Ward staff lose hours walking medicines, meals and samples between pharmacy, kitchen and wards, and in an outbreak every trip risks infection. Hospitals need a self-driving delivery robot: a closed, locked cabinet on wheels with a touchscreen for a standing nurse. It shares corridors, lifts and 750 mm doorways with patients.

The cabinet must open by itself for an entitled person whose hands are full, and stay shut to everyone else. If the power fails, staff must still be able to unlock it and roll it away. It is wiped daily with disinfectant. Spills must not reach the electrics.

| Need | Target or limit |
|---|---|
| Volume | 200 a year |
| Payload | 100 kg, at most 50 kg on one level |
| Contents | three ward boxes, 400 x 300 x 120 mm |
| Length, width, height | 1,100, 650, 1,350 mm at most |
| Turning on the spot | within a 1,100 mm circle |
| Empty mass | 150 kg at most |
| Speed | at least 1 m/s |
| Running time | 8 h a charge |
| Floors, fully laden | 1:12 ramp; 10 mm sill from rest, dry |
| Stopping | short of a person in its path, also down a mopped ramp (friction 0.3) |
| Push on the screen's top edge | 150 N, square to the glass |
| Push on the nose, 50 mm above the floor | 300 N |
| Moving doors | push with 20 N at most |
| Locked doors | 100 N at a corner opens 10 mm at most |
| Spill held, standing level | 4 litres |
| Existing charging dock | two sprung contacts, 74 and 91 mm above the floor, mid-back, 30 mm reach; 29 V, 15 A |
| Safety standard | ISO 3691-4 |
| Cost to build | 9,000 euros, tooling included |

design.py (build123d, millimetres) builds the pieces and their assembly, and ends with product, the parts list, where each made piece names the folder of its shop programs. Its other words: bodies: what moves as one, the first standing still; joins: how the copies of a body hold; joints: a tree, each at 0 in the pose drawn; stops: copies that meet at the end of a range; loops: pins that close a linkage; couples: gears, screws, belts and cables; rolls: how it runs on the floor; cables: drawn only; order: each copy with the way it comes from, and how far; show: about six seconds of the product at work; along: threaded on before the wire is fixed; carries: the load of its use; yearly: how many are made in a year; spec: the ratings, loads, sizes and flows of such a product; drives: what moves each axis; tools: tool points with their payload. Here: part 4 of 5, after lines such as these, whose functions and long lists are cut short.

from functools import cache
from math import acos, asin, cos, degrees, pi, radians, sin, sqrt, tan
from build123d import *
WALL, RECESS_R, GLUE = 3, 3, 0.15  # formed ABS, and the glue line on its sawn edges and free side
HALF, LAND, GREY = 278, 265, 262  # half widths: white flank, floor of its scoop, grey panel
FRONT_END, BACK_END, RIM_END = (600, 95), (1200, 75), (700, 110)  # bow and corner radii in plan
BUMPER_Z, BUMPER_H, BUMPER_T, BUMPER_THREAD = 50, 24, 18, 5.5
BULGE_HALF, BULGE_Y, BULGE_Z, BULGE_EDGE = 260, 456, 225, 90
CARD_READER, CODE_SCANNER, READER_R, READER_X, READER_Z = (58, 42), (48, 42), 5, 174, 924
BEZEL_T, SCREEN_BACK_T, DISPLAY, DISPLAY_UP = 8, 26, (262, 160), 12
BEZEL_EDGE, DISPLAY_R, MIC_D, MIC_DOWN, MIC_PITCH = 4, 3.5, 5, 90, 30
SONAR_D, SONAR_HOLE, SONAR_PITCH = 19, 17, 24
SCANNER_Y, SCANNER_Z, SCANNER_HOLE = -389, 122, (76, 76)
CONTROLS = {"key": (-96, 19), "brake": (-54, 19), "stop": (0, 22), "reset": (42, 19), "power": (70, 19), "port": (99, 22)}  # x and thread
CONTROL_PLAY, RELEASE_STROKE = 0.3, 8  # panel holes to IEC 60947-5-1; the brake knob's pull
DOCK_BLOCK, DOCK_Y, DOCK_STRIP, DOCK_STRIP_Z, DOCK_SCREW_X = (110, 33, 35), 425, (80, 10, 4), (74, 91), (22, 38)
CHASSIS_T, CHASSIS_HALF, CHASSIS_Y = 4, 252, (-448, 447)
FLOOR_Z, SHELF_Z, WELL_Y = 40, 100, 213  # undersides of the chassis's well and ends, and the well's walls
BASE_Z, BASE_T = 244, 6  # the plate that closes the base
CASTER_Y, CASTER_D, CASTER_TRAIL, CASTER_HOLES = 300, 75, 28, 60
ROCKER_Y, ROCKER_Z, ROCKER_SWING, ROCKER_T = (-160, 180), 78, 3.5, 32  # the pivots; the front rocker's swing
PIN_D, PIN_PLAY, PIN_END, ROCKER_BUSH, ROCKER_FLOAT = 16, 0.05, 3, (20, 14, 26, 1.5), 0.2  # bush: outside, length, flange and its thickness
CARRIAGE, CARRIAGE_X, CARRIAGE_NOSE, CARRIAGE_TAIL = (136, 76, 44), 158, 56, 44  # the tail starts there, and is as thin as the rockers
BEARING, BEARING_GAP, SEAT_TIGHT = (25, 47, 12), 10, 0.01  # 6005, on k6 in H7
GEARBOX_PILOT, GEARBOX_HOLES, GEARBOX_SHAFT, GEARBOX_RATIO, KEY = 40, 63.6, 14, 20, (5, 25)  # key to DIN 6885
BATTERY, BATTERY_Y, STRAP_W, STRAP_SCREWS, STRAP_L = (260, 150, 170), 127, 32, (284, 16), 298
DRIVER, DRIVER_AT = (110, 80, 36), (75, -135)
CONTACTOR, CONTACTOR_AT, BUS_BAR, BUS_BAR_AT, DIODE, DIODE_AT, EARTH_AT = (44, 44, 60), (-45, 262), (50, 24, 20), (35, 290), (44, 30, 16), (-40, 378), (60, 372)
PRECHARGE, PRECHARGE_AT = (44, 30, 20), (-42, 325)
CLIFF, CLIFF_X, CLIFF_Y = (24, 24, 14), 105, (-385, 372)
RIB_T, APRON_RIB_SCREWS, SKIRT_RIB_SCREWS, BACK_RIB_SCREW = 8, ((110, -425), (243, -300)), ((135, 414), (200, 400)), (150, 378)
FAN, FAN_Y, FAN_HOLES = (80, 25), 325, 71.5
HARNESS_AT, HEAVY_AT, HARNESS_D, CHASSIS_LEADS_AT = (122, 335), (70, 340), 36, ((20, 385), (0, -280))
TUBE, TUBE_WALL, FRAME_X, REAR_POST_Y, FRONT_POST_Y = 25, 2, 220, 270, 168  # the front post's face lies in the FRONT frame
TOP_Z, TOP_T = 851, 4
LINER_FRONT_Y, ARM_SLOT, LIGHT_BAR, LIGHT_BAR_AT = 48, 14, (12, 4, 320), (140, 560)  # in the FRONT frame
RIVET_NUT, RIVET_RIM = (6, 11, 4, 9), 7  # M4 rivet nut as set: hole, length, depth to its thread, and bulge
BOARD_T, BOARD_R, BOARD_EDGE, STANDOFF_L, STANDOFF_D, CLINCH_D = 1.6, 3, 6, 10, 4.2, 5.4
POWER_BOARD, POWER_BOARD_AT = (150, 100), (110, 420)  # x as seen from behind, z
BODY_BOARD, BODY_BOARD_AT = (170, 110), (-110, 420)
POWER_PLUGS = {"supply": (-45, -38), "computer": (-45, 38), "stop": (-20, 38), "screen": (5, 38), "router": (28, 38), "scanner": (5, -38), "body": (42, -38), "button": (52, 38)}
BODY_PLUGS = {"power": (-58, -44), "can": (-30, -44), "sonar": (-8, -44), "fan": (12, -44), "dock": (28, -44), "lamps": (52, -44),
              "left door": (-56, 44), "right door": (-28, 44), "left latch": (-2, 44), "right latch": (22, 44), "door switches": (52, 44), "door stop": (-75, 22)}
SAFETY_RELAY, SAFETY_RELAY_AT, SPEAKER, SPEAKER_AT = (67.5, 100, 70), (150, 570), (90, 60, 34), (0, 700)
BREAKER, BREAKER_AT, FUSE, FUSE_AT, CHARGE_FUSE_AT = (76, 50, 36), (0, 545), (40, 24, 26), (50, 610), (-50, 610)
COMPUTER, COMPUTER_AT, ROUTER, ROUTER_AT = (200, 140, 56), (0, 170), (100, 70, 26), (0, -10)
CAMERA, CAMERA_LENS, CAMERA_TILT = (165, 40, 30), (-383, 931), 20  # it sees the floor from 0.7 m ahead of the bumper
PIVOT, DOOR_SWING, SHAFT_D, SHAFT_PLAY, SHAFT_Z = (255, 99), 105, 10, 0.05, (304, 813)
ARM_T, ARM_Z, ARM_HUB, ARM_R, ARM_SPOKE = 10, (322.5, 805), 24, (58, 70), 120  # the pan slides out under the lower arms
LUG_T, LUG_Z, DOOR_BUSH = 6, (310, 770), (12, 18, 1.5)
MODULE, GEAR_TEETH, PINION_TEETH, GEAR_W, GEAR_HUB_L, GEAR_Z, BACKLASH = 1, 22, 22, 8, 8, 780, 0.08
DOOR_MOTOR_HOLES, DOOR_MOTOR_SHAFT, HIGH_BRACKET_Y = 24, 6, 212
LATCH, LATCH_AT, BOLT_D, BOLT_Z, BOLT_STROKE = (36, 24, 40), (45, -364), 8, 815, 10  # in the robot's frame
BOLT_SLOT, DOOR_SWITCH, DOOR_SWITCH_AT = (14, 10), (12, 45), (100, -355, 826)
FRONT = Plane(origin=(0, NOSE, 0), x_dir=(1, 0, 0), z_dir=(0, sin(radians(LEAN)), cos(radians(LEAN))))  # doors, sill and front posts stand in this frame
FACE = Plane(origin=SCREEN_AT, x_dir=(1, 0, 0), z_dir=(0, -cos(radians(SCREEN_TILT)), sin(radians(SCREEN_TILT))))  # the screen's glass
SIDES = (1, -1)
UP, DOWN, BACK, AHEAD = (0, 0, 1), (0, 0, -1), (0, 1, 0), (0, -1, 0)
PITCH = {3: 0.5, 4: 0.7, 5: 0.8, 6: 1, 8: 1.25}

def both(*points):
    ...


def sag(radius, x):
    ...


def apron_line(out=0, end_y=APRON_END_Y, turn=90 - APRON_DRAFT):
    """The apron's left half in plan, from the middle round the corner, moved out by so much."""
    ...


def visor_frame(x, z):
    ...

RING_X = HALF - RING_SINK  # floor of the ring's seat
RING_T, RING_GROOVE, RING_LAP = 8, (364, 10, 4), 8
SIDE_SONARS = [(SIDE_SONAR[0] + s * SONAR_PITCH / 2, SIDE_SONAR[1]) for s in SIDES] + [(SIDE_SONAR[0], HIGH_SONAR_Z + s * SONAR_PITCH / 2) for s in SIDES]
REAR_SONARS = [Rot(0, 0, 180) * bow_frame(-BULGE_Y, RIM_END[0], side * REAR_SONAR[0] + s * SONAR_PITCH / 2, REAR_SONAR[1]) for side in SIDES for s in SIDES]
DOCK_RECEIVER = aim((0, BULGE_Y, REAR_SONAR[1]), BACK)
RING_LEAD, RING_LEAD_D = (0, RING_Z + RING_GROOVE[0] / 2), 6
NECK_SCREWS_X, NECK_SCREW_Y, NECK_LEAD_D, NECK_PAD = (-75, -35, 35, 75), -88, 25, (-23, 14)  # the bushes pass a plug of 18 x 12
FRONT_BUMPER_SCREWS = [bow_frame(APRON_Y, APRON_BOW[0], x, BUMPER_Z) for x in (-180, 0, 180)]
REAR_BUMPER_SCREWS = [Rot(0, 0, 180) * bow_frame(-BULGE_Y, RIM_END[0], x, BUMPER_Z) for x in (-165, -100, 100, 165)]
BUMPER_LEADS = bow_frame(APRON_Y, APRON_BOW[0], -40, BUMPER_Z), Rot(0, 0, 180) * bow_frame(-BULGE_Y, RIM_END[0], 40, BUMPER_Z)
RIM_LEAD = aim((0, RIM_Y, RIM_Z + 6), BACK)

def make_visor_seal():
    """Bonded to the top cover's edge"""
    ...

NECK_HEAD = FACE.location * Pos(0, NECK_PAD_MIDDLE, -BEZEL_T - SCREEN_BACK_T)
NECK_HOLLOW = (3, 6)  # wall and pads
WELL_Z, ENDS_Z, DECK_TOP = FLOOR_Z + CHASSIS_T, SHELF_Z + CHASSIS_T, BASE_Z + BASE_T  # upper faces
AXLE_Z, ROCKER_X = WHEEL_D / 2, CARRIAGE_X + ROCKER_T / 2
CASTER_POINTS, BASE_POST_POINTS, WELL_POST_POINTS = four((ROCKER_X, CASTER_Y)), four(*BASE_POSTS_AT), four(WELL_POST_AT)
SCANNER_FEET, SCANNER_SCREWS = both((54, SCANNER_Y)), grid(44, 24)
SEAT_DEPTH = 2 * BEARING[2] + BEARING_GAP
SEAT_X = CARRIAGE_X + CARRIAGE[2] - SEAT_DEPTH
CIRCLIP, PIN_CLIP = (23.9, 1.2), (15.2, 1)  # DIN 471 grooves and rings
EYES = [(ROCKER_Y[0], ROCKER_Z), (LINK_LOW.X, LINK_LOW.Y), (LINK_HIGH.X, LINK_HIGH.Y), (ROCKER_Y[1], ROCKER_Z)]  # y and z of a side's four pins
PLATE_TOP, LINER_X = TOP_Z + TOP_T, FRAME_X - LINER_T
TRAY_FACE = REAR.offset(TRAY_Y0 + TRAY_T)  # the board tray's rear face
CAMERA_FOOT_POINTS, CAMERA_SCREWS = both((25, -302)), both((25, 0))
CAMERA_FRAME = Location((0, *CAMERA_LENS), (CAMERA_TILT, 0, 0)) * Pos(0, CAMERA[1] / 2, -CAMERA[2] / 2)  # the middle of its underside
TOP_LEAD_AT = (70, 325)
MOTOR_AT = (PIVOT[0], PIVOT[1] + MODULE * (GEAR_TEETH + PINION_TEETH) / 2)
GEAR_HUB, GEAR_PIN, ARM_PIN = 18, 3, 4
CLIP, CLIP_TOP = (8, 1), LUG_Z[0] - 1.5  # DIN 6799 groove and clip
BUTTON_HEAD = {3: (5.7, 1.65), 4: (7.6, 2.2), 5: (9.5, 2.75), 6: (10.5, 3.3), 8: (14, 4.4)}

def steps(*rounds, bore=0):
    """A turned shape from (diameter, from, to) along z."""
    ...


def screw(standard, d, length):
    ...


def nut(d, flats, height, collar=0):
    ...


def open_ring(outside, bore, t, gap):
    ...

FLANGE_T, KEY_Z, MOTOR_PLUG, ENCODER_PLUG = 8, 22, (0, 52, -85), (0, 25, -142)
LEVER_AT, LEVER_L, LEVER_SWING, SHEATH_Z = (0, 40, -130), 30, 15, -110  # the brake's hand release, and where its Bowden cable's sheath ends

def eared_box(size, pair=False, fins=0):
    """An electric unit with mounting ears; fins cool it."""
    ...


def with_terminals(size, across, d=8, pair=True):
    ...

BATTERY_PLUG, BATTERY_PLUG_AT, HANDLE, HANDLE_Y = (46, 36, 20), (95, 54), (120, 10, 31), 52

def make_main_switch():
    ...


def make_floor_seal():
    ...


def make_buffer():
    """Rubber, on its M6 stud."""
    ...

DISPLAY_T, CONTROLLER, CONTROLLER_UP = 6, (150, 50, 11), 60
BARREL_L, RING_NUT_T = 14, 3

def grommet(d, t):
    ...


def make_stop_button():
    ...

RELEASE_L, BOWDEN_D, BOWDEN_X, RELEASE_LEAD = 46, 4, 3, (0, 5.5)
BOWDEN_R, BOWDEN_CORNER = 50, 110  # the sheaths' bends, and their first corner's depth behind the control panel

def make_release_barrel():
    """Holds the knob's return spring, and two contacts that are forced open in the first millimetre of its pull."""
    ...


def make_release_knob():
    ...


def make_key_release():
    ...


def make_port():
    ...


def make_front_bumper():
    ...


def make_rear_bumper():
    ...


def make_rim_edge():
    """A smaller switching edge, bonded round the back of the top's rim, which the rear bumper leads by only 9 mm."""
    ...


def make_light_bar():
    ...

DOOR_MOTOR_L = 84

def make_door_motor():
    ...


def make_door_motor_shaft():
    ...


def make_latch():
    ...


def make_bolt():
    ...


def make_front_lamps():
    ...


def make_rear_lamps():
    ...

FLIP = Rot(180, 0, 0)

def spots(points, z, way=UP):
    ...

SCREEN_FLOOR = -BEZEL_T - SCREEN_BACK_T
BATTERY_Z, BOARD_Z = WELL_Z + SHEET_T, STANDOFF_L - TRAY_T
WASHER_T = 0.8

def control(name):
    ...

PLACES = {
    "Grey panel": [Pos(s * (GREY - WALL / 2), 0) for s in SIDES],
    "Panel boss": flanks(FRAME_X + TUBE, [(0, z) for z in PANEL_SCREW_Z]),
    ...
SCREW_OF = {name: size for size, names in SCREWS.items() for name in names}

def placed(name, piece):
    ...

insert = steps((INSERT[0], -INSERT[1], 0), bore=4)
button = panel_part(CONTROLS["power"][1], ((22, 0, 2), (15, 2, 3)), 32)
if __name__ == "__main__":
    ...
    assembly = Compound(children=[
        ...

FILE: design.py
        *placed("Stop button", make_stop_button()),  # Stop button
        *placed("Service port", make_port()),  # Service port
        *placed("Key release", make_key_release()),  # Key release
        *placed("Release barrel", make_release_barrel()),  # Release barrel
        *placed("Release knob", make_release_knob()),  # Release knob
        *placed("Main switch", make_main_switch()),  # Main switch
        Location() * make_front_bumper(),  # Front bumper-1
        Location() * make_rear_bumper(),  # Rear bumper-1
        Location() * make_rim_edge(),  # Rim edge-1
        *placed("Front lamps", make_front_lamps()),  # Front lamps
        *placed("Rear lamps", make_rear_lamps()),  # Rear lamps
        *placed("Light bar", make_light_bar()),  # Light bar
        *placed("Door motor", make_door_motor()),  # Door motor
        *placed("Door motor shaft", make_door_motor_shaft()),  # Door motor shaft
        *placed("Latch", make_latch()),  # Latch
        *placed("Latch bolt", make_bolt()),  # Latch bolt
        *placed("Door switch", steps((DOOR_SWITCH[0], 0, DOOR_SWITCH[1]))),  # Door switch
        *placed("Switch nut", nut(DOOR_SWITCH[0], 17, RING_NUT_T)),  # Switch nut
        *placed("Floor seal", make_floor_seal()),  # Floor seal
        Location() * make_visor_seal(),  # Visor seal-1
        *placed("Front buffer", make_buffer()),  # Front buffer
        *placed("Rear buffer", make_buffer()),  # Rear buffer
        *placed("Motor stator", steps((70, -102, -63), bore=39)),  # Motor stator
        *placed("Ring lamps", steps((RING_GROOVE[0] + 8, 0, 2), bore=RING_GROOVE[0] - 8)),  # Ring lamps
        *placed("Contactor", with_terminals(CONTACTOR, 24)),  # Contactor
        *placed("Fuse", with_terminals(FUSE, 24)),  # Fuse
        *placed("Charge fuse", with_terminals(FUSE, 24)),  # Charge fuse
        *placed("Bus bar", with_terminals(BUS_BAR, 24)),  # Bus bar
        *placed("Safety relay", eared_box(SAFETY_RELAY, True)),  # Safety relay
        *placed("Push button", button),  # Push button
        *placed("Power button", button),  # Power button
        *placed("Outer ring", steps((BEARING[1], 0, BEARING[2]), bore=32.05)),  # Outer ring
        *placed("Inner ring", steps((32, 0, BEARING[2]), bore=BEARING[0])),  # Inner ring
        *placed("Circlip", open_ring(30, *CIRCLIP, 3)),  # Circlip
        *placed("Pivot clip", open_ring(20, *PIN_CLIP, 3)),  # Pivot clip
        *placed("Shaft clip", open_ring(16, *CLIP, 6.5)),  # Shaft clip
        *placed("Pivot bush", steps((ROCKER_BUSH[0] + 0.04, -ROCKER_BUSH[1], 0), (ROCKER_BUSH[2], 0, ROCKER_BUSH[3]), bore=PIN_D)),  # Pivot bush
        *placed("Door bush", steps((DOOR_BUSH[0] + 0.04, -LUG_T, 0), (DOOR_BUSH[1], 0, DOOR_BUSH[2]), bore=SHAFT_D)),  # Door bush
        *placed("Arm pin", steps((ARM_PIN + 0.04, 0, ARM_HUB), bore=ARM_PIN / 2)),  # Arm pin
        *placed("Gear pin", steps((GEAR_PIN + 0.04, 0, GEAR_HUB), bore=GEAR_PIN / 2)),  # Gear pin
        *placed("Neck bush", steps((NECK_LEAD_D + 0.04, -WALL - NECK_HOLLOW[1], 0), (NECK_LEAD_D + 3, 0, 3), bore=NECK_LEAD_D - 3)),  # Neck bush
        *placed("Base grommet", grommet(HARNESS_D, BASE_T)),  # Base grommet
        *placed("Top grommet", grommet(HARNESS_D, TOP_T)),  # Top grommet
        *placed("Chassis grommet", grommet(HARNESS_D, CHASSIS_T)),  # Chassis grommet
        *placed("Standoff", steps((STANDOFF_D, 0, STANDOFF_L), bore=3)),  # Standoff
        *placed("Clinch nut", steps((CLINCH_D, -0.9, 0), (7.9, 0, 2), bore=4)),  # Clinch nut
        *placed("Lug washer", steps((9, 0, WASHER_T), bore=3.2)),  # Lug washer
        *placed("Large ring nut", nut(CONTROLS["stop"][1], 26, RING_NUT_T)),  # Large ring nut
        *placed("Small ring nut", nut(CONTROLS["power"][1], 22, RING_NUT_T)),  # Small ring nut
        *placed("Dock diode", with_terminals(DIODE, 24)),  # Dock diode
        *placed("Precharge", with_terminals(PRECHARGE, 24)),  # Precharge
        *placed("Disc insert", insert),  # Disc insert
        *placed("Apron insert", insert),  # Apron insert
        *placed("Skirt insert", insert),  # Skirt insert
        *placed("Visor insert", insert),  # Visor insert
        *placed("Sill insert", insert),  # Sill insert
        *placed("Bezel insert", insert),  # Bezel insert
        *placed("Board screw", screw(*SCREW_OF["Board screw"])),  # Board screw
        *placed("Guard screw", screw(*SCREW_OF["Guard screw"])),  # Guard screw
        *placed("Door motor screw", screw(*SCREW_OF["Door motor screw"])),  # Door motor screw
        *placed("Low bracket screw", screw(*SCREW_OF["Low bracket screw"])),  # Low bracket screw
        *placed("Scanner foot screw", screw(*SCREW_OF["Scanner foot screw"])),  # Scanner foot screw
        *placed("Camera foot screw", screw(*SCREW_OF["Camera foot screw"])),  # Camera foot screw
        *placed("Disc screw", screw(*SCREW_OF["Disc screw"])),  # Disc screw
        *placed("High bracket screw", screw(*SCREW_OF["High bracket screw"])),  # High bracket screw
        *placed("Driver screw", screw(*SCREW_OF["Driver screw"])),  # Driver screw
        *placed("Switchgear screw", screw(*SCREW_OF["Switchgear screw"])),  # Switchgear screw
        *placed("Scanner screw", screw(*SCREW_OF["Scanner screw"])),  # Scanner screw
        *placed("Tray box screw", screw(*SCREW_OF["Tray box screw"])),  # Tray box screw
        *placed("Top box screw", screw(*SCREW_OF["Top box screw"])),  # Top box screw
        *placed("Camera screw", screw(*SCREW_OF["Camera screw"])),  # Camera screw
        *placed("Door screw", screw(*SCREW_OF["Door screw"])),  # Door screw
        *placed("Strap screw", screw(*SCREW_OF["Strap screw"])),  # Strap screw
        *placed("Stay screw", screw(*SCREW_OF["Stay screw"])),  # Stay screw
        *placed("Corner stay screw", screw(*SCREW_OF["Corner stay screw"])),  # Corner stay screw
        *placed("Floor screw", screw(*SCREW_OF["Floor screw"])),  # Floor screw
        *placed("Apron screw", screw(*SCREW_OF["Apron screw"])),  # Apron screw
        *placed("Skirt screw", screw(*SCREW_OF["Skirt screw"])),  # Skirt screw
        *placed("Visor screw", screw(*SCREW_OF["Visor screw"])),  # Visor screw
        *placed("Bumper wall screw", screw(*SCREW_OF["Bumper wall screw"])),  # Bumper wall screw
        *placed("Hatch screw", screw(*SCREW_OF["Hatch screw"])),  # Hatch screw
        *placed("Cover screw", screw(*SCREW_OF["Cover screw"])),  # Cover screw
        *placed("Hatch post screw", screw(*SCREW_OF["Hatch post screw"])),  # Hatch post screw
        *placed("Back rib screw", screw(*SCREW_OF["Back rib screw"])),  # Back rib screw
        *placed("Pillar screw", screw(*SCREW_OF["Pillar screw"])),  # Pillar screw
        *placed("Bezel screw", screw(*SCREW_OF["Bezel screw"])),  # Bezel screw
        *placed("Screen screw", screw(*SCREW_OF["Screen screw"])),  # Screen screw
        *placed("Liner screw", screw(*SCREW_OF["Liner screw"])),  # Liner screw
        *placed("Tray screw", screw(*SCREW_OF["Tray screw"])),  # Tray screw
        *placed("Bumper screw", screw(*SCREW_OF["Bumper screw"])),  # Bumper screw
        *placed("Top screw", screw(*SCREW_OF["Top screw"])),  # Top screw
        *placed("Neck screw", screw(*SCREW_OF["Neck screw"])),  # Neck screw
        *placed("Fan screw", screw(*SCREW_OF["Fan screw"])),  # Fan screw
        *placed("Panel screw", screw(*SCREW_OF["Panel screw"])),  # Panel screw
        *placed("Head screw", screw(*SCREW_OF["Head screw"])),  # Head screw
        *placed("Foot screw", screw(*SCREW_OF["Foot screw"])),  # Foot screw
        *placed("Post screw", screw(*SCREW_OF["Post screw"])),  # Post screw
        *placed("Well post screw", screw(*SCREW_OF["Well post screw"])),  # Well post screw
        *placed("Fork screw", screw(*SCREW_OF["Fork screw"])),  # Fork screw
        *placed("Rocker screw", screw(*SCREW_OF["Rocker screw"])),  # Rocker screw
        *placed("Sill screw", screw(*SCREW_OF["Sill screw"])),  # Sill screw
        *placed("Lug screw", screw(*SCREW_OF["Lug screw"])),  # Lug screw
        *placed("Cliff screw", screw(*SCREW_OF["Cliff screw"])),  # Cliff screw
        *placed("Earth screw", screw(*SCREW_OF["Earth screw"])),  # Earth screw
        *placed("Door stop screw", screw(*SCREW_OF["Door stop screw"])),  # Door stop screw
        *placed("Caster bolt", screw(*SCREW_OF["Caster bolt"])),  # Caster bolt
        *placed("Gearbox screw", screw(*SCREW_OF["Gearbox screw"])),  # Gearbox screw
        *placed("Hub screw", screw(*SCREW_OF["Hub screw"])),  # Hub screw
        *placed("Strip screw", screw(*SCREW_OF["Strip screw"])),  # Strip screw
        *placed("Dock screw", screw(*SCREW_OF["Dock screw"])),  # Dock screw
        *placed("Base plate screw", screw(*SCREW_OF["Base plate screw"])),  # Base plate screw
        *placed("Pinion screw", screw(*SCREW_OF["Pinion screw"])),  # Pinion screw
        *placed("Pad screw", screw(*SCREW_OF["Pad screw"])),  # Pad screw
        *placed("Latch screw", screw(*SCREW_OF["Latch screw"])),  # Latch screw
        *placed("Panel bracket screw", screw(*SCREW_OF["Panel bracket screw"])),  # Panel bracket screw
        *placed("Slot screw", screw(*SCREW_OF["Slot screw"])),  # Slot screw
        *placed("Apron post screw", screw(*SCREW_OF["Apron post screw"])),  # Apron post screw
    ])



RED = "red rubber"


def lead(d, *corners, finish="black rubber", bend=None):
    """A cable on the body: straight from corner to corner, with bends of four diameters unless it needs a wider radius."""
    points = [Vector(corner) for corner in corners]
    ways = [(b - a).normalized() for a, b in zip(points, points[1:])]
    through = [(points[0], ways[0])]
    for corner, before, after in zip(points[1:], ways, ways[1:]):
        reach = (bend or 4 * d) * tan(radians(before.get_angle(after)) / 2)
        through += [(corner - before * reach, before), (corner + after * reach, after)]
    through.append((points[-1], ways[-1]))
    return {"d": d, "finish": finish, "through": [["body", list(at), list(way)] for at, way in through]}


def motor_lead(d, k, x):
    """From the plug on the rocking motor, in a free arch, to its driver."""
    s, end = SIDES[k], DRIVER_AT[1] + DRIVER[1] / 2 + 6
    return {"d": d, "finish": "orange rubber" if d > 6 else "black rubber", "through": [
        [f"{('left', 'right')[k]} suspension", [s * x, 8, AXLE_Z + MOTOR_PLUG[1]], UP], ["body", [s * x, end, AXLE_Z + MOTOR_PLUG[1]], DOWN], ["body", [s * x, end, TERMINAL_Z], DOWN]]}


def through(at, k, *heights):
    """Up or down through the k-th of a grommet's nine places."""
    x, y, _ = Vector(at) + Vector(9 if k else 0, 0).rotate(Axis.Z, 45 * k)
    return [(x, y, z) for z in heights]


def plug(name, out):
    """A board's plug, and the corner that stands out behind it."""
    at, (u, v) = (POWER_BOARD_AT, POWER_PLUGS[name]) if name in POWER_PLUGS else (BODY_BOARD_AT, BODY_PLUGS[name])
    pad = TRAY_FACE.from_local_coords((at[0] + u, at[1] + v, BOARD_Z + BOARD_T))
    return [tuple(pad), (pad.X, out, pad.Z)]


def behind(place, *depths):
    return [tuple((place * Pos(0, 0, -depth)).position) for depth in depths]


def socket(k, way, out=30):
    """One of the computer's sockets, ahead (-1) or behind (1)."""
    return [(35 * k, COMPUTER_AT[1] + way * (COMPUTER[1] / 2 + 8 + reach), PLATE_TOP + 20) for reach in (out, 0)]


def upright_end(at, height):
    return [(at[0], at[1], height), tuple(at)]


def lane(s, k, z, back=HARNESS_AT[1] - 70, front=-120):
    """Forward between battery and wheel, over the rockers."""
    return [(s * (160 + 9 * k), back, z), (s * (160 + 9 * k), front, z)]


def studs(place, size, across=24):
    """The two terminals of a box."""
    return [tuple((place * Pos(s * across / 2, 0, size[2] + 8)).position) for s in SIDES]


def stand_off(at, y):
    """A terminal on the board tray, and the corner that stands out behind it."""
    return [tuple(at), (at[0], y, at[2])]


TERMINAL_Z, SUPPLY_Y = WELL_Z + 22, DRIVER_AT[1] - DRIVER[1] / 2 - 6
PLUS, MINUS, BATTERY_BUS = ((BATTERY_PLUG_AT[0] + x, BATTERY_Y + BATTERY_PLUG_AT[1] + BATTERY_PLUG[1] / 2, BATTERY_Z + BATTERY[2] + 10) for x in (0, -14, 14))
BREAKER_IN, BREAKER_OUT = studs(PLACES["Main switch"][0], BREAKER, BREAKER[0] - 16)[::-1]
(FUSE_OUT, FUSE_IN), (CHARGE_OUT, CHARGE_IN) = (studs(PLACES[name][0], FUSE) for name in ("Fuse", "Charge fuse"))
(DRIVE_OUT, DRIVE_IN), (BUS_IN, BUS_OUT), (DOCK_IN, DOCK_OUT) = (studs(PLACES[name][0], size) for name, size in (("Contactor", CONTACTOR), ("Bus bar", BUS_BAR), ("Dock diode", DIODE)))
PRECHARGE_OUT, PRECHARGE_IN = studs(PLACES["Precharge"][0], PRECHARGE)
PRECHARGE_COIL = (PRECHARGE_AT[0], PRECHARGE_AT[1] + 9, ENDS_Z + PRECHARGE[2])
DRIVE_COIL = (CONTACTOR_AT[0] - CONTACTOR[0] / 2, CONTACTOR_AT[1], ENDS_Z + 45)
(LEFT_RISER, RIGHT_RISER), (LEFT_HEAVY, RIGHT_HEAVY), (LEFT_TOP, RIGHT_TOP) = both(HARNESS_AT), both(HEAVY_AT), both(TOP_LEAD_AT)
REAR_HOLE, FRONT_HOLE = CHASSIS_LEADS_AT
RELAY_X, RELAY_LOW, RELAY_HIGH = -SAFETY_RELAY_AT[0], SAFETY_RELAY_AT[1] - SAFETY_RELAY[1] / 2, SAFETY_RELAY_AT[1] + SAFETY_RELAY[1] / 2
STUD_Y, SCANNER_BACK = DOCK_Y - WASHER_T - BUTTON_HEAD[3][1], SCANNER_Y + 30
FLANK_X = (FRAME_X + TUBE + GREY - WALL) / 2  # between posts and covers


def link(x, z):
    """From driver to driver, bowed ahead of the supply leads."""
    return lead(4, *upright_end((x, SUPPLY_Y, TERMINAL_Z), z)[::-1], (x - 30, SUPPLY_Y - 18, z), (30 - x, SUPPLY_Y - 18, z), *upright_end((-x, SUPPLY_Y, TERMINAL_Z), z))


def power_cables():
    plus_strip, minus_strip = ((-DOCK_SCREW_X[0], STUD_Y, z) for z in DOCK_STRIP_Z[::-1])
    cables = [
        lead(7, PLUS, (PLUS[0], 235, PLUS[2]), (80, 275, 205), *through(LEFT_HEAVY, 0, 205, 300), (70, 368, 400), *stand_off(BREAKER_IN, 368)[::-1], finish=RED),
        lead(7, MINUS, (MINUS[0], 228, MINUS[2]), *upright_end(BUS_IN, 205)),
        lead(7, *upright_end(BUS_IN, 175)[::-1], *upright_end((*EARTH_AT, ENDS_Z + BUTTON_HEAD[6][1]), 175), finish="green rubber"),  # bonds the chassis
        lead(7, *stand_off(BREAKER_OUT, 368), (-70, 368, 400), *through(RIGHT_HEAVY, 0, 300, 215), *upright_end(DRIVE_IN, 215), finish=RED),
        *[lead(3, *upright_end(a, 195)[::-1], *upright_end(b, 195), finish=RED) for a, b in ((PRECHARGE_IN, DRIVE_IN), (PRECHARGE_OUT, DRIVE_OUT))],  # across the contactor
        lead(5, *stand_off(BREAKER_OUT, 352), *stand_off(FUSE_IN, 352)[::-1], finish=RED),
        lead(4, *stand_off(FUSE_OUT, 340), (-50, 345, 480), *plug("supply", 345)[::-1], finish=RED),
        lead(4, *upright_end(BUS_OUT, 190)[::-1], *through(RIGHT_HEAVY, 6, 190, 290), *plug("supply", 322)[::-1]),
        lead(4, plus_strip, *through(REAR_HOLE, 3, plus_strip[2], 160), *upright_end(DOCK_IN, 160), finish=RED),
        lead(4, *upright_end(DOCK_OUT, 170)[::-1], *through(RIGHT_HEAVY, 2, 205, 290), (0, 360, 400), (62, 360, 500), *stand_off(CHARGE_IN, 360)[::-1], finish=RED),
        lead(5, *stand_off(CHARGE_OUT, 360), *stand_off(BREAKER_OUT, 360)[::-1], finish=RED),
        lead(4, minus_strip, *through(REAR_HOLE, 4, minus_strip[2], 175), *upright_end(BUS_OUT, 175)),
        lead(3, *upright_end(DOCK_IN, 185)[::-1], *through(LEFT_HEAVY, 4, 185, 290), *plug("dock", 320)[::-1]),  # the strips' voltage
        *[motor_lead(d, k, x) for k in (0, 1) for d, x in ((8, 66), (5, 80))],
        lead(5, *plug("body", 350), (-100, 352, 335), (100, 352, 335), *plug("power", 350)[::-1]),
        lead(3, *behind(control("power"), 32, 58), (-40, 345, 740), (-100, 365, 660), *plug("button", 365)[::-1]),
        lead(4, *plug("computer", 330), (-90, 335, 520), *through(RIGHT_TOP, 0, 760, PLATE_TOP + 20), socket(-2, 1)[1]),
        lead(4, *plug("router", 320), (-105, 320, 500), *through(RIGHT_TOP, 4, 760, 925), (-78, 70, 925), (-30, 60, 868), (-30, ROUTER_AT[1] + ROUTER[1] / 2, 868)),
        lead(4, *plug("screen", 340), *through(RIGHT_TOP, 2, 760, 940), (-70, 240, 940), *up_neck(-1)),
        lead(4, *plug("scanner", 335), *through(RIGHT_RISER, 1, 290, 200), *lane(-1, 0, 200), (-10, -300, 130), (-10, SCANNER_BACK, 130)),
    ]
    for s in SIDES:
        cables += [
            lead(5, *upright_end(DRIVE_OUT, 228)[::-1], *lane(s, 0, 228, 225), *upright_end((s * 45, SUPPLY_Y, TERMINAL_Z), 228), finish=RED),
            lead(5, *upright_end(BUS_OUT, 210)[::-1], *lane(s, 1, 219, 238, -130), *upright_end((s * 78, SUPPLY_Y, TERMINAL_Z), 219)),
        ]
    return cables

def up_neck(s):
    """To the display, by a service loop: the top lifts by 300 with its leads on, and they unplug at the computer and the power board."""
    x, floor = 4 * s, -BEZEL_T - DISPLAY_T - CONTROLLER[2] / 2
    knee, end = behind(NECK_HEAD * Pos(x, 0), 13, SCREEN_FLOOR - floor)
    loop = [(s * 130, 20, 940), (s * 130, -170, 925), (s * 60, -170, 915), (s * 60, -20, 915), (x, -20, 925)]
    return [*loop, (x, NECK_SCREW_Y, 940), (x, NECK_SCREW_Y, knee[2]), knee, end, tuple(FACE.from_local_coords((x, DISPLAY_UP + CONTROLLER_UP - CONTROLLER[1] / 2, floor)))]


def safety_cables():
    low = lambda dx, y: [(RELAY_X + dx, y, RELAY_LOW), (RELAY_X + dx, y, RELAY_LOW - 30)]
    high = lambda dx, y: upright_end((RELAY_X + dx, y, RELAY_HIGH), 660)
    encoders = []
    for hand, s, riser, k in (("left", 1, LEFT_RISER, 4), ("right", -1, RIGHT_RISER, 6)):  # speed and direction of each wheel
        x = s * (CARRIAGE_X + ENCODER_PLUG[2])
        cable = lead(4, (x, 0, 200), (x, 0, 237), *lane(s, 2, 237, front=0)[::-1], *through(riser, k, 220, 300), *low(24 * s, 345)[::-1])
        cable["through"].insert(0, [f"{hand} suspension", [x, 0, AXLE_Z + ENCODER_PLUG[1]], UP])
        encoders.append(cable)
    return encoders + [
        lead(4, *plug("stop", 312), (RELAY_X + 14, 312, 495), (RELAY_X + 14, 312, RELAY_LOW)),
        lead(4, *behind(control("stop"), 42, 66), (-40, 335, 760), *high(0, 340)),
        lead(3, *behind(control("brake") * Pos(*RELEASE_LEAD), RELEASE_L, 60), (-110, 332, 740), *high(-10, 332)),  # the brake knob's contacts
        lead(3, *behind(control("reset"), 32, 50), (30, 348, 750), *high(10, 348)),
        lead(4, *low(14, 330), (-60, 330, 495), (150, 330, 495), *plug("door stop", 330)[::-1]),  # the door rail, out and back
        lead(3, *low(0, 345), *through(RIGHT_RISER, 8, 300, DRIVE_COIL[2]), (-120, DRIVE_COIL[1], DRIVE_COIL[2]), DRIVE_COIL),
        lead(3, *low(0, 330), *through(RIGHT_HEAVY, 4, 300, 165), *upright_end(PRECHARGE_COIL, 165)),
        lead(4, *low(24, 322), (120, 322, 485), *plug("can", 322)[::-1]),
        lead(4, *low(-7, 345), *through(RIGHT_RISER, 3, 300, 190), *lane(-1, 1, 190), *upright_end((-110, SUPPLY_Y, TERMINAL_Z), 190)),
        link(67, 150),
        lead(3, *low(-14, 345), *through(RIGHT_RISER, 4, 300, 190), *lane(-1, 2, 190), *through(FRONT_HOLE, 0, 180, BUMPER_Z), *behind(BUMPER_LEADS[0], 40, 0)),
        lead(3, *low(7, 345), *through(RIGHT_RISER, 2, 300, 145), (-20, 345, 145), *through(REAR_HOLE, 6, 145, BUMPER_Z), *behind(BUMPER_LEADS[1], 35, 0)),
        lead(3, *behind(RIM_LEAD, 0.2, 40), *through(RIGHT_TOP, 7, 915, 760), *high(20, 325)),  # the rim's edge; unplugged at the relay before the top is lifted
        lead(4, *low(-14, 330), *through(RIGHT_RISER, 5, 300, 200), *lane(-1, 2, 200), (-20, -300, 130), (-20, SCANNER_BACK, 130)),  # the scanner's protective field
        lead(4, *low(-24, 330), *through(RIGHT_RISER, 7, 300, 210), *lane(-1, 0, 210), (20, -300, 130), (20, SCANNER_BACK, 130)),  # selects that field
    ]


def release_cables():
    """Bowden cables: from the knob to both brakes, and from the key to both bolts."""
    cables = []
    for k, s in enumerate(SIDES):
        sheath = (s * (CARRIAGE_X + SHEATH_Z), 0, AXLE_Z + LEVER_AT[1] + LEVER_L)
        riser = (LEFT_HEAVY, RIGHT_HEAVY)[k]
        brake = lead(BOWDEN_D, *behind(control("brake") * Pos(BOWDEN_X * s, 0), RELEASE_L, BOWDEN_CORNER), (s * 100, 310, 710), (s * 95, 378, 520), (s * 90, 372, 340), *through(riser, 7 - 2 * k, 290, 185),
                     *lane(s, 3, 210, front=40), (s * 150, 0, sheath[2]), (s * 110, 0, sheath[2]), finish="grey rubber", bend=BOWDEN_R)
        nipple, hand = behind(control("brake") * Pos(BOWDEN_X * s, 0), 12 + RELEASE_STROKE)[0], ("left", "right")[k]
        brake["through"] = [["brake knob", list(nipple), AHEAD], *brake["through"], [f"{hand} suspension", list(sheath), [-s, 0, 0]],
                            [f"{hand} brake lever", [s * (CARRIAGE_X + LEVER_AT[2] + 2), *sheath[1:]], [-s, 0, 0]]]
        latch = (s * (LATCH_AT[0] + 10), LATCH_AT[1] + LATCH[1] / 2, PLATE_TOP + 30)
        cables += [brake, lead(BOWDEN_D, *behind(control("key") * Pos(0, BOWDEN_X * s), RELEASE_L, BOWDEN_CORNER), *through(LEFT_TOP, 7 - 3 * k, 800, 930), (s * 90, 255, 930), (s * 90, 60, 930), (s * 145, 0, 895),
                               (s * 145, -200, latch[2]), (latch[0], -290, latch[2]), latch, finish="grey rubber", bend=BOWDEN_R)]
    return cables


def signal_cables():
    cables = [
        lead(4, *plug("can", 325), *through(LEFT_RISER, 0, 290, 190), *lane(1, 1, 190), *upright_end((110, SUPPLY_Y, TERMINAL_Z), 190)),
        link(100, 135),
        lead(3, BATTERY_BUS, (BATTERY_BUS[0], 232, BATTERY_BUS[2]), *lane(1, 0, 200, 232), *upright_end((92, SUPPLY_Y, TERMINAL_Z), 200)),
        lead(4, *plug("can", 355), *through(LEFT_TOP, 0, 760, PLATE_TOP + 20), socket(2, 1)[1]),
        lead(5, (10, SCANNER_BACK, 130), (10, -300, 130), *lane(-1, 1, 210)[::-1], *through(RIGHT_RISER, 0, 210, 290), (-110, 365, 400), (-105, 360, 640), *through(RIGHT_TOP, 8, 760, PLATE_TOP + 20), *socket(-1, 1)),
        lead(3, (20, 305, SPEAKER_AT[1] + SPEAKER[1] / 2), (20, 305, 760), *through(LEFT_TOP, 5, 800, PLATE_TOP + 20), *socket(0, 1)),
        lead(4, *behind(control("port"), 26, 45), *through(LEFT_TOP, 2, 830, PLATE_TOP + 35), *socket(1, 1)),
        lead(5, *socket(0, -1)[::-1], *up_neck(1)),
        lead(2.5, *[tuple(FACE.from_local_coords(p)) for p in ((50, -MIC_DOWN, -BEZEL_T - 5), (50, -MIC_DOWN, -24), (50, 10, -21), (50, DISPLAY_UP + CONTROLLER_UP - CONTROLLER[1] / 2, -21))]),
        lead(4, *socket(-1, -1, 25)[::-1], (-10, 45, 868), (-10, ROUTER_AT[1] + ROUTER[1] / 2, 868)),
        lead(4, *socket(1, -1)[::-1], (80, 30, 875), (80, -200, 900), *[tuple((CAMERA_FRAME * Pos(35, CAMERA[1] / 2 + out, CAMERA[2] / 2)).position) for out in (30, 0)]),
        *[lead(4, *socket(2 * s, -1)[::-1], (s * 110, 20, 875), *behind(visor_frame(s * READER_X, READER_Z), 120, 26.6)) for s in SIDES],
        lead(3, *plug("fan", 325), (25, 325, 330), (38, FAN_Y + 25, 300), (36, FAN_Y + 25, DECK_TOP + FAN[1])),
    ]
    for hand, s, top in (("left", 1, LEFT_TOP), ("right", -1, RIGHT_TOP)):
        tail = FRONT.location * Pos(s * MOTOR_AT[0], MOTOR_AT[1], LUG_Z[1] - DOOR_MOTOR_L)
        switch = (s * DOOR_SWITCH_AT[0], DOOR_SWITCH_AT[1], DOOR_SWITCH_AT[2] + DOOR_SWITCH[1])
        cables += [
            lead(5, *plug(f"{hand} door", 330), (120, 330, 645), (s * FLANK_X, 326, 645), (s * FLANK_X, -230, 640), *behind(tail, 38, 0)),
            lead(4, *plug(f"{hand} latch", 345), (95, 345, 660), *through(top, 6, 760, 890), (s * 125, 270, 868), (s * 125, -200, 868), (s * 45, -290, 872), (s * 45, LATCH_AT[1] + LATCH[1] / 2, 872)),
            lead(3, *plug("door switches", 340), (85, 340, 520), (85, 340, 660), *through(top, 3, 770, 900), (s * 135, 270, 880), (s * 135, -200, 880), *upright_end(switch, 890)),
        ]
    return cables


def chained(d, heads):
    return [lead(d, *a, *b[::-1]) for a, b in zip(heads, heads[1:])]


def sonar_cables():
    """One bus, from head to head round the nose, with branches up the pillars, to the tail and to the drop sensors."""
    sides = [[[(s * (HALF - 12), y, z - SONAR_HOLE / 2), (s * (HALF - 12), y, 226)] for y, z in SIDE_SONARS[:2]] for s in SIDES]
    fronts = [behind(place, 16, 34) for place in PLACES["Front sonar"]]
    heads = sides[0] + fronts[:2] + fronts[:1:-1] + sides[1][::-1]
    rears = sorted((behind(place, 16, 34) for place in REAR_SONARS + [DOCK_RECEIVER]), reverse=True)
    cables = [lead(3, *plug("sonar", 315), *through(LEFT_RISER, 6, 290, 210), *lane(1, 0, 210, front=-195), (240, -205, 226), *heads[0][::-1]), *chained(2.5, heads),
              lead(3, *plug("sonar", 322), *through(LEFT_RISER, 3, 290, 150), *rears[0][::-1]), *chained(2.5, rears)]
    for k, s in enumerate(SIDES):
        x, (y, z) = s * (HALF - 12), SIDE_SONARS[0]
        high = [[(x, v + SONAR_HOLE / 2, w), (x, v + 26, w)] for v, w in SIDE_SONARS[2:]]
        cables += [lead(2.5, (x, y, z + SONAR_HOLE / 2), (x, y, 272), (s * (HALF - 6), y, 290), (s * (HALF - 6), y, 560), (x, y + 14, 590), *high[1][::-1]), *chained(2.5, high)]
        for y, way, hole, head in ((CLIFF_Y[0], 1, FRONT_HOLE, fronts[2 * k + 1]), (CLIFF_Y[1], 0, REAR_HOLE, rears[1 + 2 * k])):
            z, place = SHELF_Z - 9, 2 - s * (2 - way) + 8 * (s > 0 and not way)
            start = [(s * (CLIFF_X - CLIFF[0] / 2), y, z), (s * 62, y + 10 * way, z - 4)]
            cables.append(lead(2.5, *start, *through(hole, place, z - 4, 135 + 90 * way), *head[::-1]))
    return cables


def lamp_cables():
    front, top = apron_line(-13) @ 0.92, ENDS_Z + RIB_T
    rear = (125, BULGE_Y - 13 - sag(RIM_END[0] - 13, 125))
    cables = []
    for k, s in enumerate(SIDES):
        bar = PLACES["Light bar"][k] * Pos(LIGHT_BAR[1] / 2, 0, -LIGHT_BAR[2] / 2)
        cables += [
            lead(3, *plug("lamps", 330), (s * 200, 330, RING_LEAD[1] + 40), (s * FLANK_X, 310, RING_LEAD[1]), (s * FLANK_X, *RING_LEAD), (s * RING_X, *RING_LEAD)),
            lead(3, *plug("lamps", 338), (s * 200, 338, 350), (s * FLANK_X, 310, 350), (s * FLANK_X, -295, 350), *behind(bar, 25, 0)),
            lead(3, *plug("lamps", 312), *through(LEFT_RISER, 1 + k, 290, 190), (s * 125, 380, 190), *upright_end((s * rear[0], rear[1], top), 145)),
            lead(3, *plug("lamps", 320), *through(LEFT_RISER, 7 + k, 290, 200 - 10 * k), *lane(1, 2, 200 - 10 * k, front=-200), (s * 240, -205, 180), (s * 240, -212, 128), *upright_end((s * front.X, front.Y, top), 128)),
        ]
    return cables


CABLES = power_cables() + safety_cables() + release_cables() + signal_cables() + sonar_cables() + lamp_cables()


# ---------------------------------------------------------------- the product


def each(*names):
    return [f"{name}-{k + 1}" for name in names for k in range(len(PLACES.get(name, [None])))]


def share(k, *names, of=2):
    """The k-th of equal shares of the copies; of two, the left ones or the right."""
    return [copy for name in names for n in [len(PLACES[name]) // of] for copy in each(name)[k * n:(k + 1) * n]]


def joined(kind, first, second):
    """Shares the copies of the first out evenly among those of the second."""
    first, second = (each(name) if isinstance(name, str) else name for name in (first, second))
    return [[copy, second[k * len(second) // len(first)], kind] for k, copy in enumerate(first)]


def made(material, finish, *names, folder=None):
    return {name: {"folder": folder or name.lower().replace(" ", "_"), "material": material, "finish": finish} for name in names}


def bought(what, finish, grams, **more):
    return {"bought": what, "finish": finish, "grams": grams, **more}


def tapped(places, d, depth):
    ends = [(place.position, (place * Pos(0, 0, -depth)).position) for place in places]
    return [{"male": False, "d": d, "pitch": PITCH[d], "from": list(a), "to": list(b)} for a, b in ends]


def fine(male, name, to):
    """The thread of a panel part or of its nut."""
    return [{"male": male, "d": CONTROLS[name][1], "pitch": 1, "from": [0, 0, 0], "to": [0, 0, to]}]


def male(d, pitch, start, end):
    return [{"male": True, "d": d, "pitch": pitch, "from": [0, 0, start], "to": [0, 0, end]}]


def put(copies, way=UP, travel=None):
    return {"put": each(copies) if isinstance(copies, str) and copies[0] != "@" else [copies] if isinstance(copies, str) else copies, "from": list(way), "travel": travel or 60}


def group(name, *steps):
    return {"group": name, "steps": list(steps)}


def first(*copies):
    return {"put": list(copies)}


def fitted(*copies, travel=40):
    """Screws, inserts and plugs go in along their own axes; those that share a way share a step."""
    ways = {}
    for copy in (c for name in copies for c in (each(name) if name in PLACES else [name])):
        name, k = copy.rsplit("-", 1)
        ways.setdefault(tuple(round(v, 5) + 0 for v in Plane(PLACES[name][int(k) - 1]).z_dir), []).append(copy)
    return [put(some, way, travel) for way, some in ways.items()]


HANDS, RIVET_NUTS, CASTER_MOUNT = ("left", "right"), ("Mid rivet nut", "Rear rivet nut"), ("Caster pad", "Pad screw", "Caster plate", "Caster bolt")
SERVO = "flat brushless wheel drive 24 V 250 W, 78 x 149, with 20:1 planetary gearbox on the motor's shaft, 24 V brake with hand release, and safety encoder with a second output"
SERVO_PARTS = {"Gearbox case": 1500, "Gearbox output": 450, "Motor case": 700, "Motor stator": 900, "Motor rotor": 450, "Motor brake": 500, "Brake lever": 10, "Motor encoder": 80}
CASTER = "swivel caster 75 mm, polyurethane, 100 kg"
DOOR_MOTOR = "gear motor 24 V 8 W, 32 mm, 7 rpm, 2.1 N m, with Hall encoder and slip clutch 0.8 N m"
BOLT = "solenoid bolt 24 V 6 W, sprung shut, with bolt switch and Bowden release"
RELEASE = "hold-to-release pull knob 19 mm, sprung back, with two positive-break contacts 24 V and two Bowden cables"
WHITE, GREY_PAINT, BLACK, RAW = "white paint", "#8e9094 paint", "black paint", "white plastic"
LEANING, OUT_OF_DOOR = tuple(FRONT.z_dir), tuple(-FRONT.y_dir)
TO_USER, FROM_USER = tuple(FACE.z_dir), tuple(-FACE.z_dir)

PIECES = {
    **made("ABS", WHITE, "Left side", "Right side", "Apron", "Sill", "Top cover", "Left trim", "Right trim", "Collar", "Left door", "Right door", "Left cheek", "Right cheek", "Screen back"),
    **made("ABS", GREY_PAINT, "Grey panel", "Rear skirt", "Rear top", "Hatch"),
    **made("ABS", BLACK, "Visor", "Bezel"),
    **made("ABS", "#141a3c paint", "Disc"),
    **made("ABS", "black plastic", "Visor foot", "Bezel boss"),
    **made("ABS", RAW, "Panel boss", "Disc boss", "Apron rib", "Skirt rib", "Back rib", "Sill rib", "Seam strap", "Rim strap", "Slot wall", "Slot roof"),
    **made("aluminium 6063-T6", WHITE, "Neck"),
    **made("aluminium 6063-T6", "aluminium", "Door stile"),
    **made("aluminium 6061-T6", "black anodised aluminium", "Bolt shroud"),
    **made("acrylic", "#4a4cff plastic", "Light ring"),
    **made("acrylic", "#dfe6ee plastic", "Front lens"),
    **made("acrylic", "dark grey clear", "Camera pane"),
    **made("resin", "#dfe6ee plastic", "Rear lens"),
    **made("rubber EPDM", "grey rubber", "Mat"),
    **made("foam", "black foam", "Battery pad"),
    **made("acetal (POM)", "black plastic", "Dock block"),
    **made("brass C360", "nickel", "Strip post"),
    **made("copper", "nickel", "Dock strip"),
    **made("mild steel S235", "dark grey paint", "Chassis", "Foot rail", "Head rail", "Front post", "Mid post", "Rear post", "Lower lug", "Upper lug"),
    **made("mild steel S235", "zinc steel", "Battery tray", "Battery strap", "Scanner bracket", "Camera bracket", "Bearing cover", "Inner spacer", "Outer spacer", "Rocker link", "Caster pad", "Panel bracket"),
    **made("mild steel S235", "zinc steel", "Door stop", "Floor stop", folder="door_stop"),
    **made("mild steel S235", "zinc steel", "Low bracket", "High bracket", folder="cover_bracket"),
    **made("mild steel S235", "zinc steel", "Bumper stay", "Corner stay", folder="bumper_stay"),
    **made("steel C45", "blackened steel", "Axle", "Door gear", "Door pinion"),
    **made("stainless steel 304", "stainless steel", "Liner floor", "Liner side", "Liner back", "Liner roof", "Shelf rail", "Shelf", "Shelf rib", "Box stop", "Gear guard"),
    **made("alloy steel 42CrMo4", "nickel", "Door shaft", "Pivot pin"),
    **made("aluminium 6061-T6", "aluminium", "Base post", "Well post", "Base plate", "Carriage", "Pivot fork", "Front rocker", "Rocker", "Hub", "Hatch post", "Apron post", "Top plate", "Pillar", "Door arm",
           "Screen plate", "Neck plate", "Screen carrier"),
    **made("aluminium 5052-H32", "aluminium", "Board tray", "Door panel"),
    **made("FR4", "green", "Power board", "Body board"),
    **{name: bought(SERVO, "steel" if name.startswith("Gearbox") else "black paint", grams) for name, grams in SERVO_PARTS.items()},
    "Tyre": bought("polyurethane tyre band 200 x 50 x 160", "#7a4a2c rubber", 620, material="TPU"),
    "Key": bought("parallel key DIN 6885 A 5x5x25", "steel", 5),
    "Circlip": bought("circlip DIN 471 25x1.2", "blackened steel", 2, material="spring steel"),
    "Pivot clip": bought("circlip DIN 471 16x1", "blackened steel", 1, material="spring steel"),
    "Pivot bush": bought("flanged bronze bush 16 x 20 x 15.5", "bronze", 14, material="sintered bronze"),
    **{name: bought("rubber buffer 20 x 8, stud M6", "black rubber", 8, material="rubber", threads=male(6, 1, 0, -6)) for name in ("Front buffer", "Rear buffer")},
    "Visor seal": bought("closed-cell EPDM sponge cord 3 mm, joined to a ring", "black foam", 5, material="foam"),
    "Floor seal": bought("closed-cell silicone foam tape 10 x 3", "grey foam", 15, material="foam"),
    "Lug washer": bought("washer DIN 9021 M3", "brass", 0.4, material="brass"),
    "Door bush": bought("flanged bronze bush 10 x 12 x 7.5", "bronze", 4, material="sintered bronze"),
    "Caster plate": bought(CASTER, "zinc steel", 300),
    "Caster fork": bought(CASTER, "zinc steel", 350),
    "Caster wheel": bought(CASTER, "dark grey rubber", 200),
    "Battery": bought("LiFePO4 battery 25.6 V 40 Ah with protection board, thermistor, CAN with 120 ohm terminator, 80 A fuse, handles and touch-proof plug", "blue plastic", 10000),
    "Servo driver": bought("servo driver 24 V 15 A, 30 A peak, CAN, with logic supply, two-channel safe torque off and brake output", "black paint", 400),
    "Contactor": bought("DC contactor 100 A, coil 24 V 2 W", "black plastic", 190),
    "Precharge": bought("precharge module: resistor 10 ohm 25 W behind a relay, coil 24 V 0.5 W", "black plastic", 60),
    "Main switch": bought("DC circuit breaker 70 A with toggle, battery isolator", "black plastic", 180),
    "Fuse": bought("fuse 10 A in holder", "black plastic", 45),
    "Charge fuse": bought("fuse 20 A in holder", "black plastic", 45),
    "Bus bar": bought("bus bar 100 A with two studs", "black plastic", 60),
    "Dock diode": bought("ideal diode module 40 V 30 A, 3 milliohm", "black plastic", 40),
    "Safety relay": bought("configurable safety relay 24 V 5 W, two channels, with speed and direction monitor for two encoders, muting, field selection, reset, CAN and four outputs", "yellow plastic", 450),
    "Computer": bought("embedded computer 24 V 25 W with heat sink, CAN with 120 ohm terminator, and inertial sensor", "dark grey paint", 1600),
    "Router": bought("radio router 12 V 4 W with two antennas", "black paint", 220),
    "Speaker": bought("speaker box USB 5 V 3 W with its own amplifier", "black plastic", 120),
    "Laser scanner": bought("safety laser scanner 24 V 4 W, 270 degrees, protective range 3 m, with protective field outputs and inputs that select its field", "#3a1216 plastic", 250, threads=tapped(spots(SCANNER_SCREWS, 0, DOWN), 4, 9)),
    "Camera": bought("depth camera USB 5 V 2 W", "black plastic", 300, threads=tapped(spots(CAMERA_SCREWS, 0, DOWN), 4, 9)),
    "Card reader": bought("card reader USB 5 V 0.5 W", "#2a2c30 plastic", 45),
    "Code scanner": bought("code scanner USB 5 V 1 W", "#c8ccd0 plastic", 50),
    "Front sonar": bought("ultrasonic sensor 5 V 0.1 W, 19 mm", "#b9bcc0 plastic", 8),
    "Side sonar": bought("ultrasonic sensor 5 V 0.1 W, 19 mm", "#b9bcc0 plastic", 8),
    "Rear sonar": bought("ultrasonic sensor 5 V 0.1 W, 19 mm", "#8e9094 plastic", 8),
    "Dock receiver": bought("infrared docking receiver 5 V 0.1 W, 19 mm", "black plastic", 8),
    "Cliff sensor": bought("infrared drop sensor 5 V 0.1 W", "black plastic", 12),
    "Door switch": bought("inductive proximity switch M12, 24 V 0.2 W, 6 mm on all metals, NPN open collector, normally open", "nickel", 25, threads=male(DOOR_SWITCH[0], 1, DOOR_SWITCH[1], 0)),
    "Switch nut": bought("panel nut M12x1", "nickel", 3, threads=[{"male": False, "d": DOOR_SWITCH[0], "pitch": 1, "from": [0, 0, 0], "to": [0, 0, RING_NUT_T]}]),
    "Display": bought("touch display 12.1 inch 12 V 8 W", "#101a3a plastic", 750),
    "Microphones": bought("microphone array USB 5 V 0.5 W with wake button", "dark grey plastic", 40),
    "Fan": bought("fan 80 x 25, 24 V 2 W, with finger guards", "black plastic", 80),
    "Stop button": bought("emergency stop button 22 mm, two break contacts", "red plastic", 60, threads=fine(True, "stop", -BARREL_L)),
    "Push button": bought("push button 19 mm 24 V", "stainless steel", 20, threads=fine(True, "power", -BARREL_L)),
    "Power button": bought("latching push button 19 mm 24 V", "stainless steel", 20, threads=fine(True, "power", -BARREL_L)),
    "Key release": bought("key lock 19 mm with two Bowden cables", "chrome", 60, threads=fine(True, "key", -BARREL_L)),
    "Release barrel": bought(RELEASE, "zinc steel", 50, threads=fine(True, "brake", -BARREL_L)),
    "Release knob": bought(RELEASE, "black plastic", 15),
    "Service port": bought("USB panel socket 22 mm", "black plastic", 15, threads=fine(True, "port", -BARREL_L)),
    "Large ring nut": bought("panel nut M22x1", "zinc steel", 5, threads=fine(False, "stop", RING_NUT_T)),
    "Small ring nut": bought("panel nut M19x1", "zinc steel", 4, threads=fine(False, "power", RING_NUT_T)),
    **{name: bought("rivet nut M4, sunk rim", "zinc steel", 1.5, material="steel", set=True, threads=tapped([Pos(0, 0, -RIVET_NUT[2])], 4, RIVET_NUT[1] - RIVET_NUT[2])) for name in RIVET_NUTS},
    "Arm pin": bought("coiled spring pin ISO 8750 4x24", "steel", 2, material="spring steel"),
    "Gear pin": bought("coiled spring pin ISO 8750 3x18", "steel", 1, material="spring steel"),
    "Front bumper": bought("safety switching edge 24 x 18, bent to shape", "black rubber", 330, threads=tapped([place * FLIP for place in FRONT_BUMPER_SCREWS], 4, BUMPER_THREAD)),
    "Rear bumper": bought("safety switching edge 24 x 18, bent to shape", "black rubber", 270, threads=tapped([place * FLIP for place in REAR_BUMPER_SCREWS], 4, BUMPER_THREAD)),
    "Rim edge": bought("safety switching edge 14 x 12, self-adhesive, bent to shape", "black rubber", 90),
    "Ring lamps": bought("blue LED ring 24 V 5 W", "blue plastic", 30),
    "Front lamps": bought("LED tape 24 V 1.5 W", "white plastic", 6),
    "Rear lamps": bought("LED tape 24 V 1 W", "white plastic", 4),
    "Light bar": bought("amber LED bar 24 V 2 W", "#ffb347 plastic", 25),
    "Door motor": bought(DOOR_MOTOR, "steel", 270, threads=tapped(spots(both((DOOR_MOTOR_HOLES / 2, 0)), 0), 3, 6)),
    "Door motor shaft": bought(DOOR_MOTOR, "steel", 30),
    "Latch": bought(BOLT, "zinc steel", 130),
    "Latch bolt": bought(BOLT, "stainless steel", 25),
    "Neck bush": bought("rubber cable bush 25 x 9", "black rubber", 2, material="rubber"),
    "Base grommet": bought("rubber grommet 36 x 6", "black rubber", 5, material="rubber"),
    "Top grommet": bought("rubber grommet 36 x 4", "black rubber", 5, material="rubber"),
    "Chassis grommet": bought("rubber grommet 36 x 4", "black rubber", 5, material="rubber"),
    **{name: {"bought": what} for name, what in (
        ("Outer ring", "BEARING 6005"), ("Inner ring", "BEARING 6005"), ("Shaft clip", "DIN6799 8"),
        ("Standoff", "STANDOFF M3x10"), ("Clinch nut", "CLINCH M4"))},
    **{name: {"bought": "INSERT M4x6"} for name in PLACES if name.endswith("insert")},
    **{name: {"bought": f"{standard} M{d}x{length}"} for name, (standard, d, length) in SCREW_OF.items()},
    "Top screw": bought("tamper-proof button screw M4x20, pin in hex", "stainless steel", 2, material="stainless steel 304", threads=male(4, PITCH[4], 0, -SCREW_OF["Top screw"][2])),
}

BODIES, STOPS, LOOPS, COUPLES, DRIVES, WHEELS = {"body": [], "brake knob": each("Release knob")}, [], [], [], [], []
JOINTS = [{"name": "brake knob", "type": "slide", "on": "body", "moves": "brake knob", "at": list(control("brake").position), "axis": BACK, "range": [0, RELEASE_STROKE], "holds_by": "hand"}]
for k, (hand, s) in enumerate(zip(HANDS, SIDES)):
    carriage, rear, links, wheel, rotor, lever, door, pinion, bolt = (f"{hand} {what}" for what in ("suspension", "rear rocker", "link", "wheel", "rotor", "brake lever", "door", "pinion", "bolt"))
    one = lambda name: share(k, name)[0]
    front_pin, low_pin, high_pin, rear_pin = ([s * ROCKER_X, y, z] for y, z in EYES)
    BODIES |= {
        carriage: share(k, "Carriage", "Outer ring", "Outer spacer", "Bearing cover", "Cover screw", "Gearbox case", "Gearbox screw", "Motor case", "Motor stator", "Motor brake", "Motor encoder",
                        "Front rocker", "Rocker screw") + share(2 * k, "Pivot bush", of=4) + share(2 * k + 1, *CASTER_MOUNT, of=4),
        rear: share(k, "Rocker") + share(2 * k + 1, "Pivot bush", of=4) + share(2 * k, *CASTER_MOUNT, of=4),
        links: share(k, "Rocker link") + [copy for eye in (1, 2) for copy in share(4 * k + eye, "Pivot pin", "Pivot clip", of=8)],
        lever: share(k, "Brake lever"),
        wheel: share(k, "Axle", "Inner ring", "Inner spacer", "Circlip", "Key", "Gearbox output", "Hub", "Tyre", "Hub screw"),
        rotor: share(k, "Motor rotor"),
        door: [f"{hand.title()} door-1"] + share(k, "Door arm", "Door stile", "Door panel", "Door screw", "Door shaft", "Door gear", "Arm pin", "Gear pin", "Shaft clip"),
        pinion: share(k, "Door motor shaft", "Door pinion", "Pinion screw"),
        bolt: share(k, "Latch bolt"),
    }
    swing = list(FRONT.z_dir * s)
    JOINTS += [
        {"name": carriage, "type": "hinge", "on": "body", "moves": carriage, "at": front_pin, "axis": [1, 0, 0], "range": [-ROCKER_SWING, ROCKER_SWING], "holds_by": "load"},
        {"name": links, "type": "hinge", "on": carriage, "moves": links, "at": low_pin, "axis": [1, 0, 0]},
        {"name": rear, "type": "hinge", "on": "body", "moves": rear, "at": rear_pin, "axis": [1, 0, 0]},
        {"name": lever, "type": "hinge", "on": carriage, "moves": lever, "at": list(PLACES["Brake lever"][k].position), "axis": [0, s, 0], "range": [0, LEVER_SWING]},
        {"name": wheel, "type": "hinge", "on": carriage, "moves": wheel, "at": [s * (SEAT_X + SEAT_DEPTH / 2), 0, AXLE_Z], "axis": [1, 0, 0]},
        {"name": rotor, "type": "hinge", "on": carriage, "moves": rotor, "at": [s * (CARRIAGE_X - 80), 0, AXLE_Z], "axis": [1, 0, 0]},
        {"name": bolt, "type": "slide", "on": "body", "moves": bolt, "at": [s * LATCH_AT[0], LATCH_AT[1], PLATE_TOP], "axis": UP, "range": [0, BOLT_STROKE]},
        {"name": door, "type": "hinge", "on": "body", "moves": door, "at": list(FRONT.from_local_coords((s * PIVOT[0], PIVOT[1], LUG_Z[0]))), "axis": swing, "range": [0, DOOR_SWING], "after": {bolt: BOLT_STROKE}},
        {"name": pinion, "type": "hinge", "on": "body", "moves": pinion, "at": list(FRONT.from_local_coords((s * MOTOR_AT[0], MOTOR_AT[1], LUG_Z[1]))), "axis": swing},
    ]
    LOOPS.append({"between": [links, rear], "at": high_pin, "axis": [1, 0, 0]})
    STOPS += [{"joint": carriage, "at": -ROCKER_SWING, "between": [one("Carriage"), one("Front buffer")]}, {"joint": carriage, "at": ROCKER_SWING, "between": [one("Rocker"), one("Rear buffer")]}]
    STOPS += [{"joint": door, "at": at, "between": [one("Door arm"), stop]} for at, stop in zip((0, DOOR_SWING), share(k, "Door stop"))]
    COUPLES += [
        {"follows": rotor, "drive": wheel, "ratio": GEARBOX_RATIO, "between": [one("Motor rotor"), one("Gearbox output")], "unit": True},
        {"follows": pinion, "drive": door, "ratio": -GEAR_TEETH / PINION_TEETH, "between": [one("Door pinion"), one("Door gear")]},
        {"follows": lever, "drive": "brake knob", "ratio": LEVER_SWING / RELEASE_STROKE, "cable": True},
    ]
    DRIVES += [
        {"joint": wheel, "by": [one("Motor stator"), one("Motor rotor")], "rated": 14.4, "peak": 35, "speed": 690, "brake": True},  # 0.8 N m through 20:1 at 90%; peak at 30 A; the drivers are set to 573 at most, which is 1 m/s
        {"joint": door, "by": [one("Door motor"), one("Door motor shaft")], "rated": 0.75, "peak": 0.8, "speed": 42},  # the clutch sets both
        {"joint": bolt, "by": [one("Latch"), one("Latch bolt")], "rated": 2, "peak": 3, "speed": 100},  # what 6 W pull at the start of the stroke, warm and cold
    ]
    WHEELS.append([wheel, one("Tyre")])
for k, (x, y) in enumerate(CASTER_POINTS):
    swivel = f"{'rear' if y > 0 else 'front'} {HANDS[x < 0]} caster"
    BODIES |= {swivel: [f"Caster fork-{k + 1}"], f"{swivel} wheel": [f"Caster wheel-{k + 1}"]}
    JOINTS += [
        {"name": swivel, "type": "hinge", "on": f"{HANDS[x < 0]} {'rear rocker' if y > 0 else 'suspension'}", "moves": swivel, "at": [x, y, SHELF_Z - 8], "axis": UP},
        {"name": f"{swivel} wheel", "type": "hinge", "on": swivel, "moves": f"{swivel} wheel", "at": [x, y + CASTER_TRAIL, CASTER_D / 2], "axis": [1, 0, 0]},
    ]
    WHEELS.append([f"{swivel} wheel", f"Caster wheel-{k + 1}"])

SHELLS, SKINS = each("Left side", "Right side"), each("Left door", "Right door")
JOINS = [join for kind, pairs in {
    "glue": [
        ("Grey panel", SHELLS), ("Panel boss", "Grey panel"), ("Light ring", SHELLS), ("Ring lamps", SHELLS), ("Disc boss", "Disc"), ("High bracket", SHELLS),
        ("Low bracket", [cover for k in (0, 1) for cover in (SHELLS[k], *2 * share(k, "Grey panel"))]), ("Panel bracket", "Grey panel"), ("Visor seal", "Top cover"),
        ("Front lens", "Apron"), ("Apron rib", "Apron"), ("Front lamps", "Apron rib"), ("Slot wall", "Apron"),
        ("Slot roof", "Slot wall"), ("Sill", "Slot roof"), ("Sill rib", "Sill"), ("Rear lens", "Rear skirt"), ("Skirt rib", "Rear skirt"), ("Rear lamps", "Skirt rib"), ("Back rib", each("Rear skirt", "Rear top")),
        (each("Left trim", "Right trim", "Collar"), "Top cover"), (each("Left trim", "Right trim"), "Collar"), ("Mat", "Top cover"), ("Visor foot", "Visor"), ("Camera pane", "Visor"),
        (each("Card reader", "Code scanner"), "Visor"), (each("Display", "Microphones", "Bezel boss"), "Bezel"),
        ("Seam strap", "Top cover"), ("Seam strap", each("Left trim", "Right trim")), ("Rim strap", "Top cover"), ("Rim strap", "Collar"), ("Rim edge", "Top cover"), ("Floor seal", "Liner floor"),
        (each("Left cheek", "Right cheek"), "Neck"), ("Battery pad", "Battery strap"), ("Light bar", "Liner side"), ("Door arm", SKINS),
        ("Tyre", "Hub")],  # stretched on over its adhesive
    "weld": [
        *[(post, rail) for post in ("Front post", "Mid post", "Rear post") for rail in ("Foot rail", "Head rail")], ("Lower lug", "Front post"), ("Upper lug", "Front post"),
        ("Liner side", "Liner back"), ("Liner side", "Liner roof"), ("Liner roof", "Liner back"), ("Shelf rail", "Liner side"), ("Shelf rib", "Shelf"), ("Box stop", "Liner floor"), ("Door arm", "Door stile")],
    "press": [
        # The inserts are melted in
        ("Disc insert", "Disc boss"), ("Apron insert", "Apron rib"), ("Skirt insert", "Skirt rib"), ("Visor insert", "Visor foot"), ("Bezel insert", "Bezel boss"), ("Sill insert", "Sill rib"),
        # The spring pins are 0.3 oversize when free, and are drawn as fitted
        ("Arm pin", each("Door arm")[1::2]), ("Arm pin", "Door shaft"), ("Gear pin", "Door gear"), ("Gear pin", "Door shaft"),
        ("Neck bush", "Neck"), ("Pivot bush", [eye for k in (0, 1) for eye in share(k, "Front rocker", "Carriage", "Rocker", "Rocker")]),
        ("Inner ring", "Axle"), ("Key", "Gearbox output"), ("Standoff", "Board tray"), ("Clinch nut", "Board tray"),
        ("Door bush", ["Lower lug-1", "Upper lug-1", "Lower lug-2", "Upper lug-2"])],
    "crimp": [("Mid rivet nut", "Mid post"), ("Rear rivet nut", "Rear post")],
    "snap": [("Circlip", "Axle"), ("Side sonar", SHELLS), ("Front sonar", "Sill"), ("Pivot clip", "Pivot pin"), (each("Rear sonar", "Dock receiver"), "Rear skirt"),
             ("Base grommet", "Base plate"), ("Top grommet", "Top plate"), ("Chassis grommet", "Chassis")],
    "rests": [("Shelf rail", each("Shelf") * 2), ("Base plate", "Liner floor")],
}.items() for pair in pairs for join in joined(kind, *pair)]
JOINS = [[b, a, kind] if kind == "rests" else [a, b, kind] for a, b, kind in JOINS]


def caster(k):
    return put([f"Caster {part}-{k + 1}" for part in ("plate", "fork", "wheel")], DOWN)
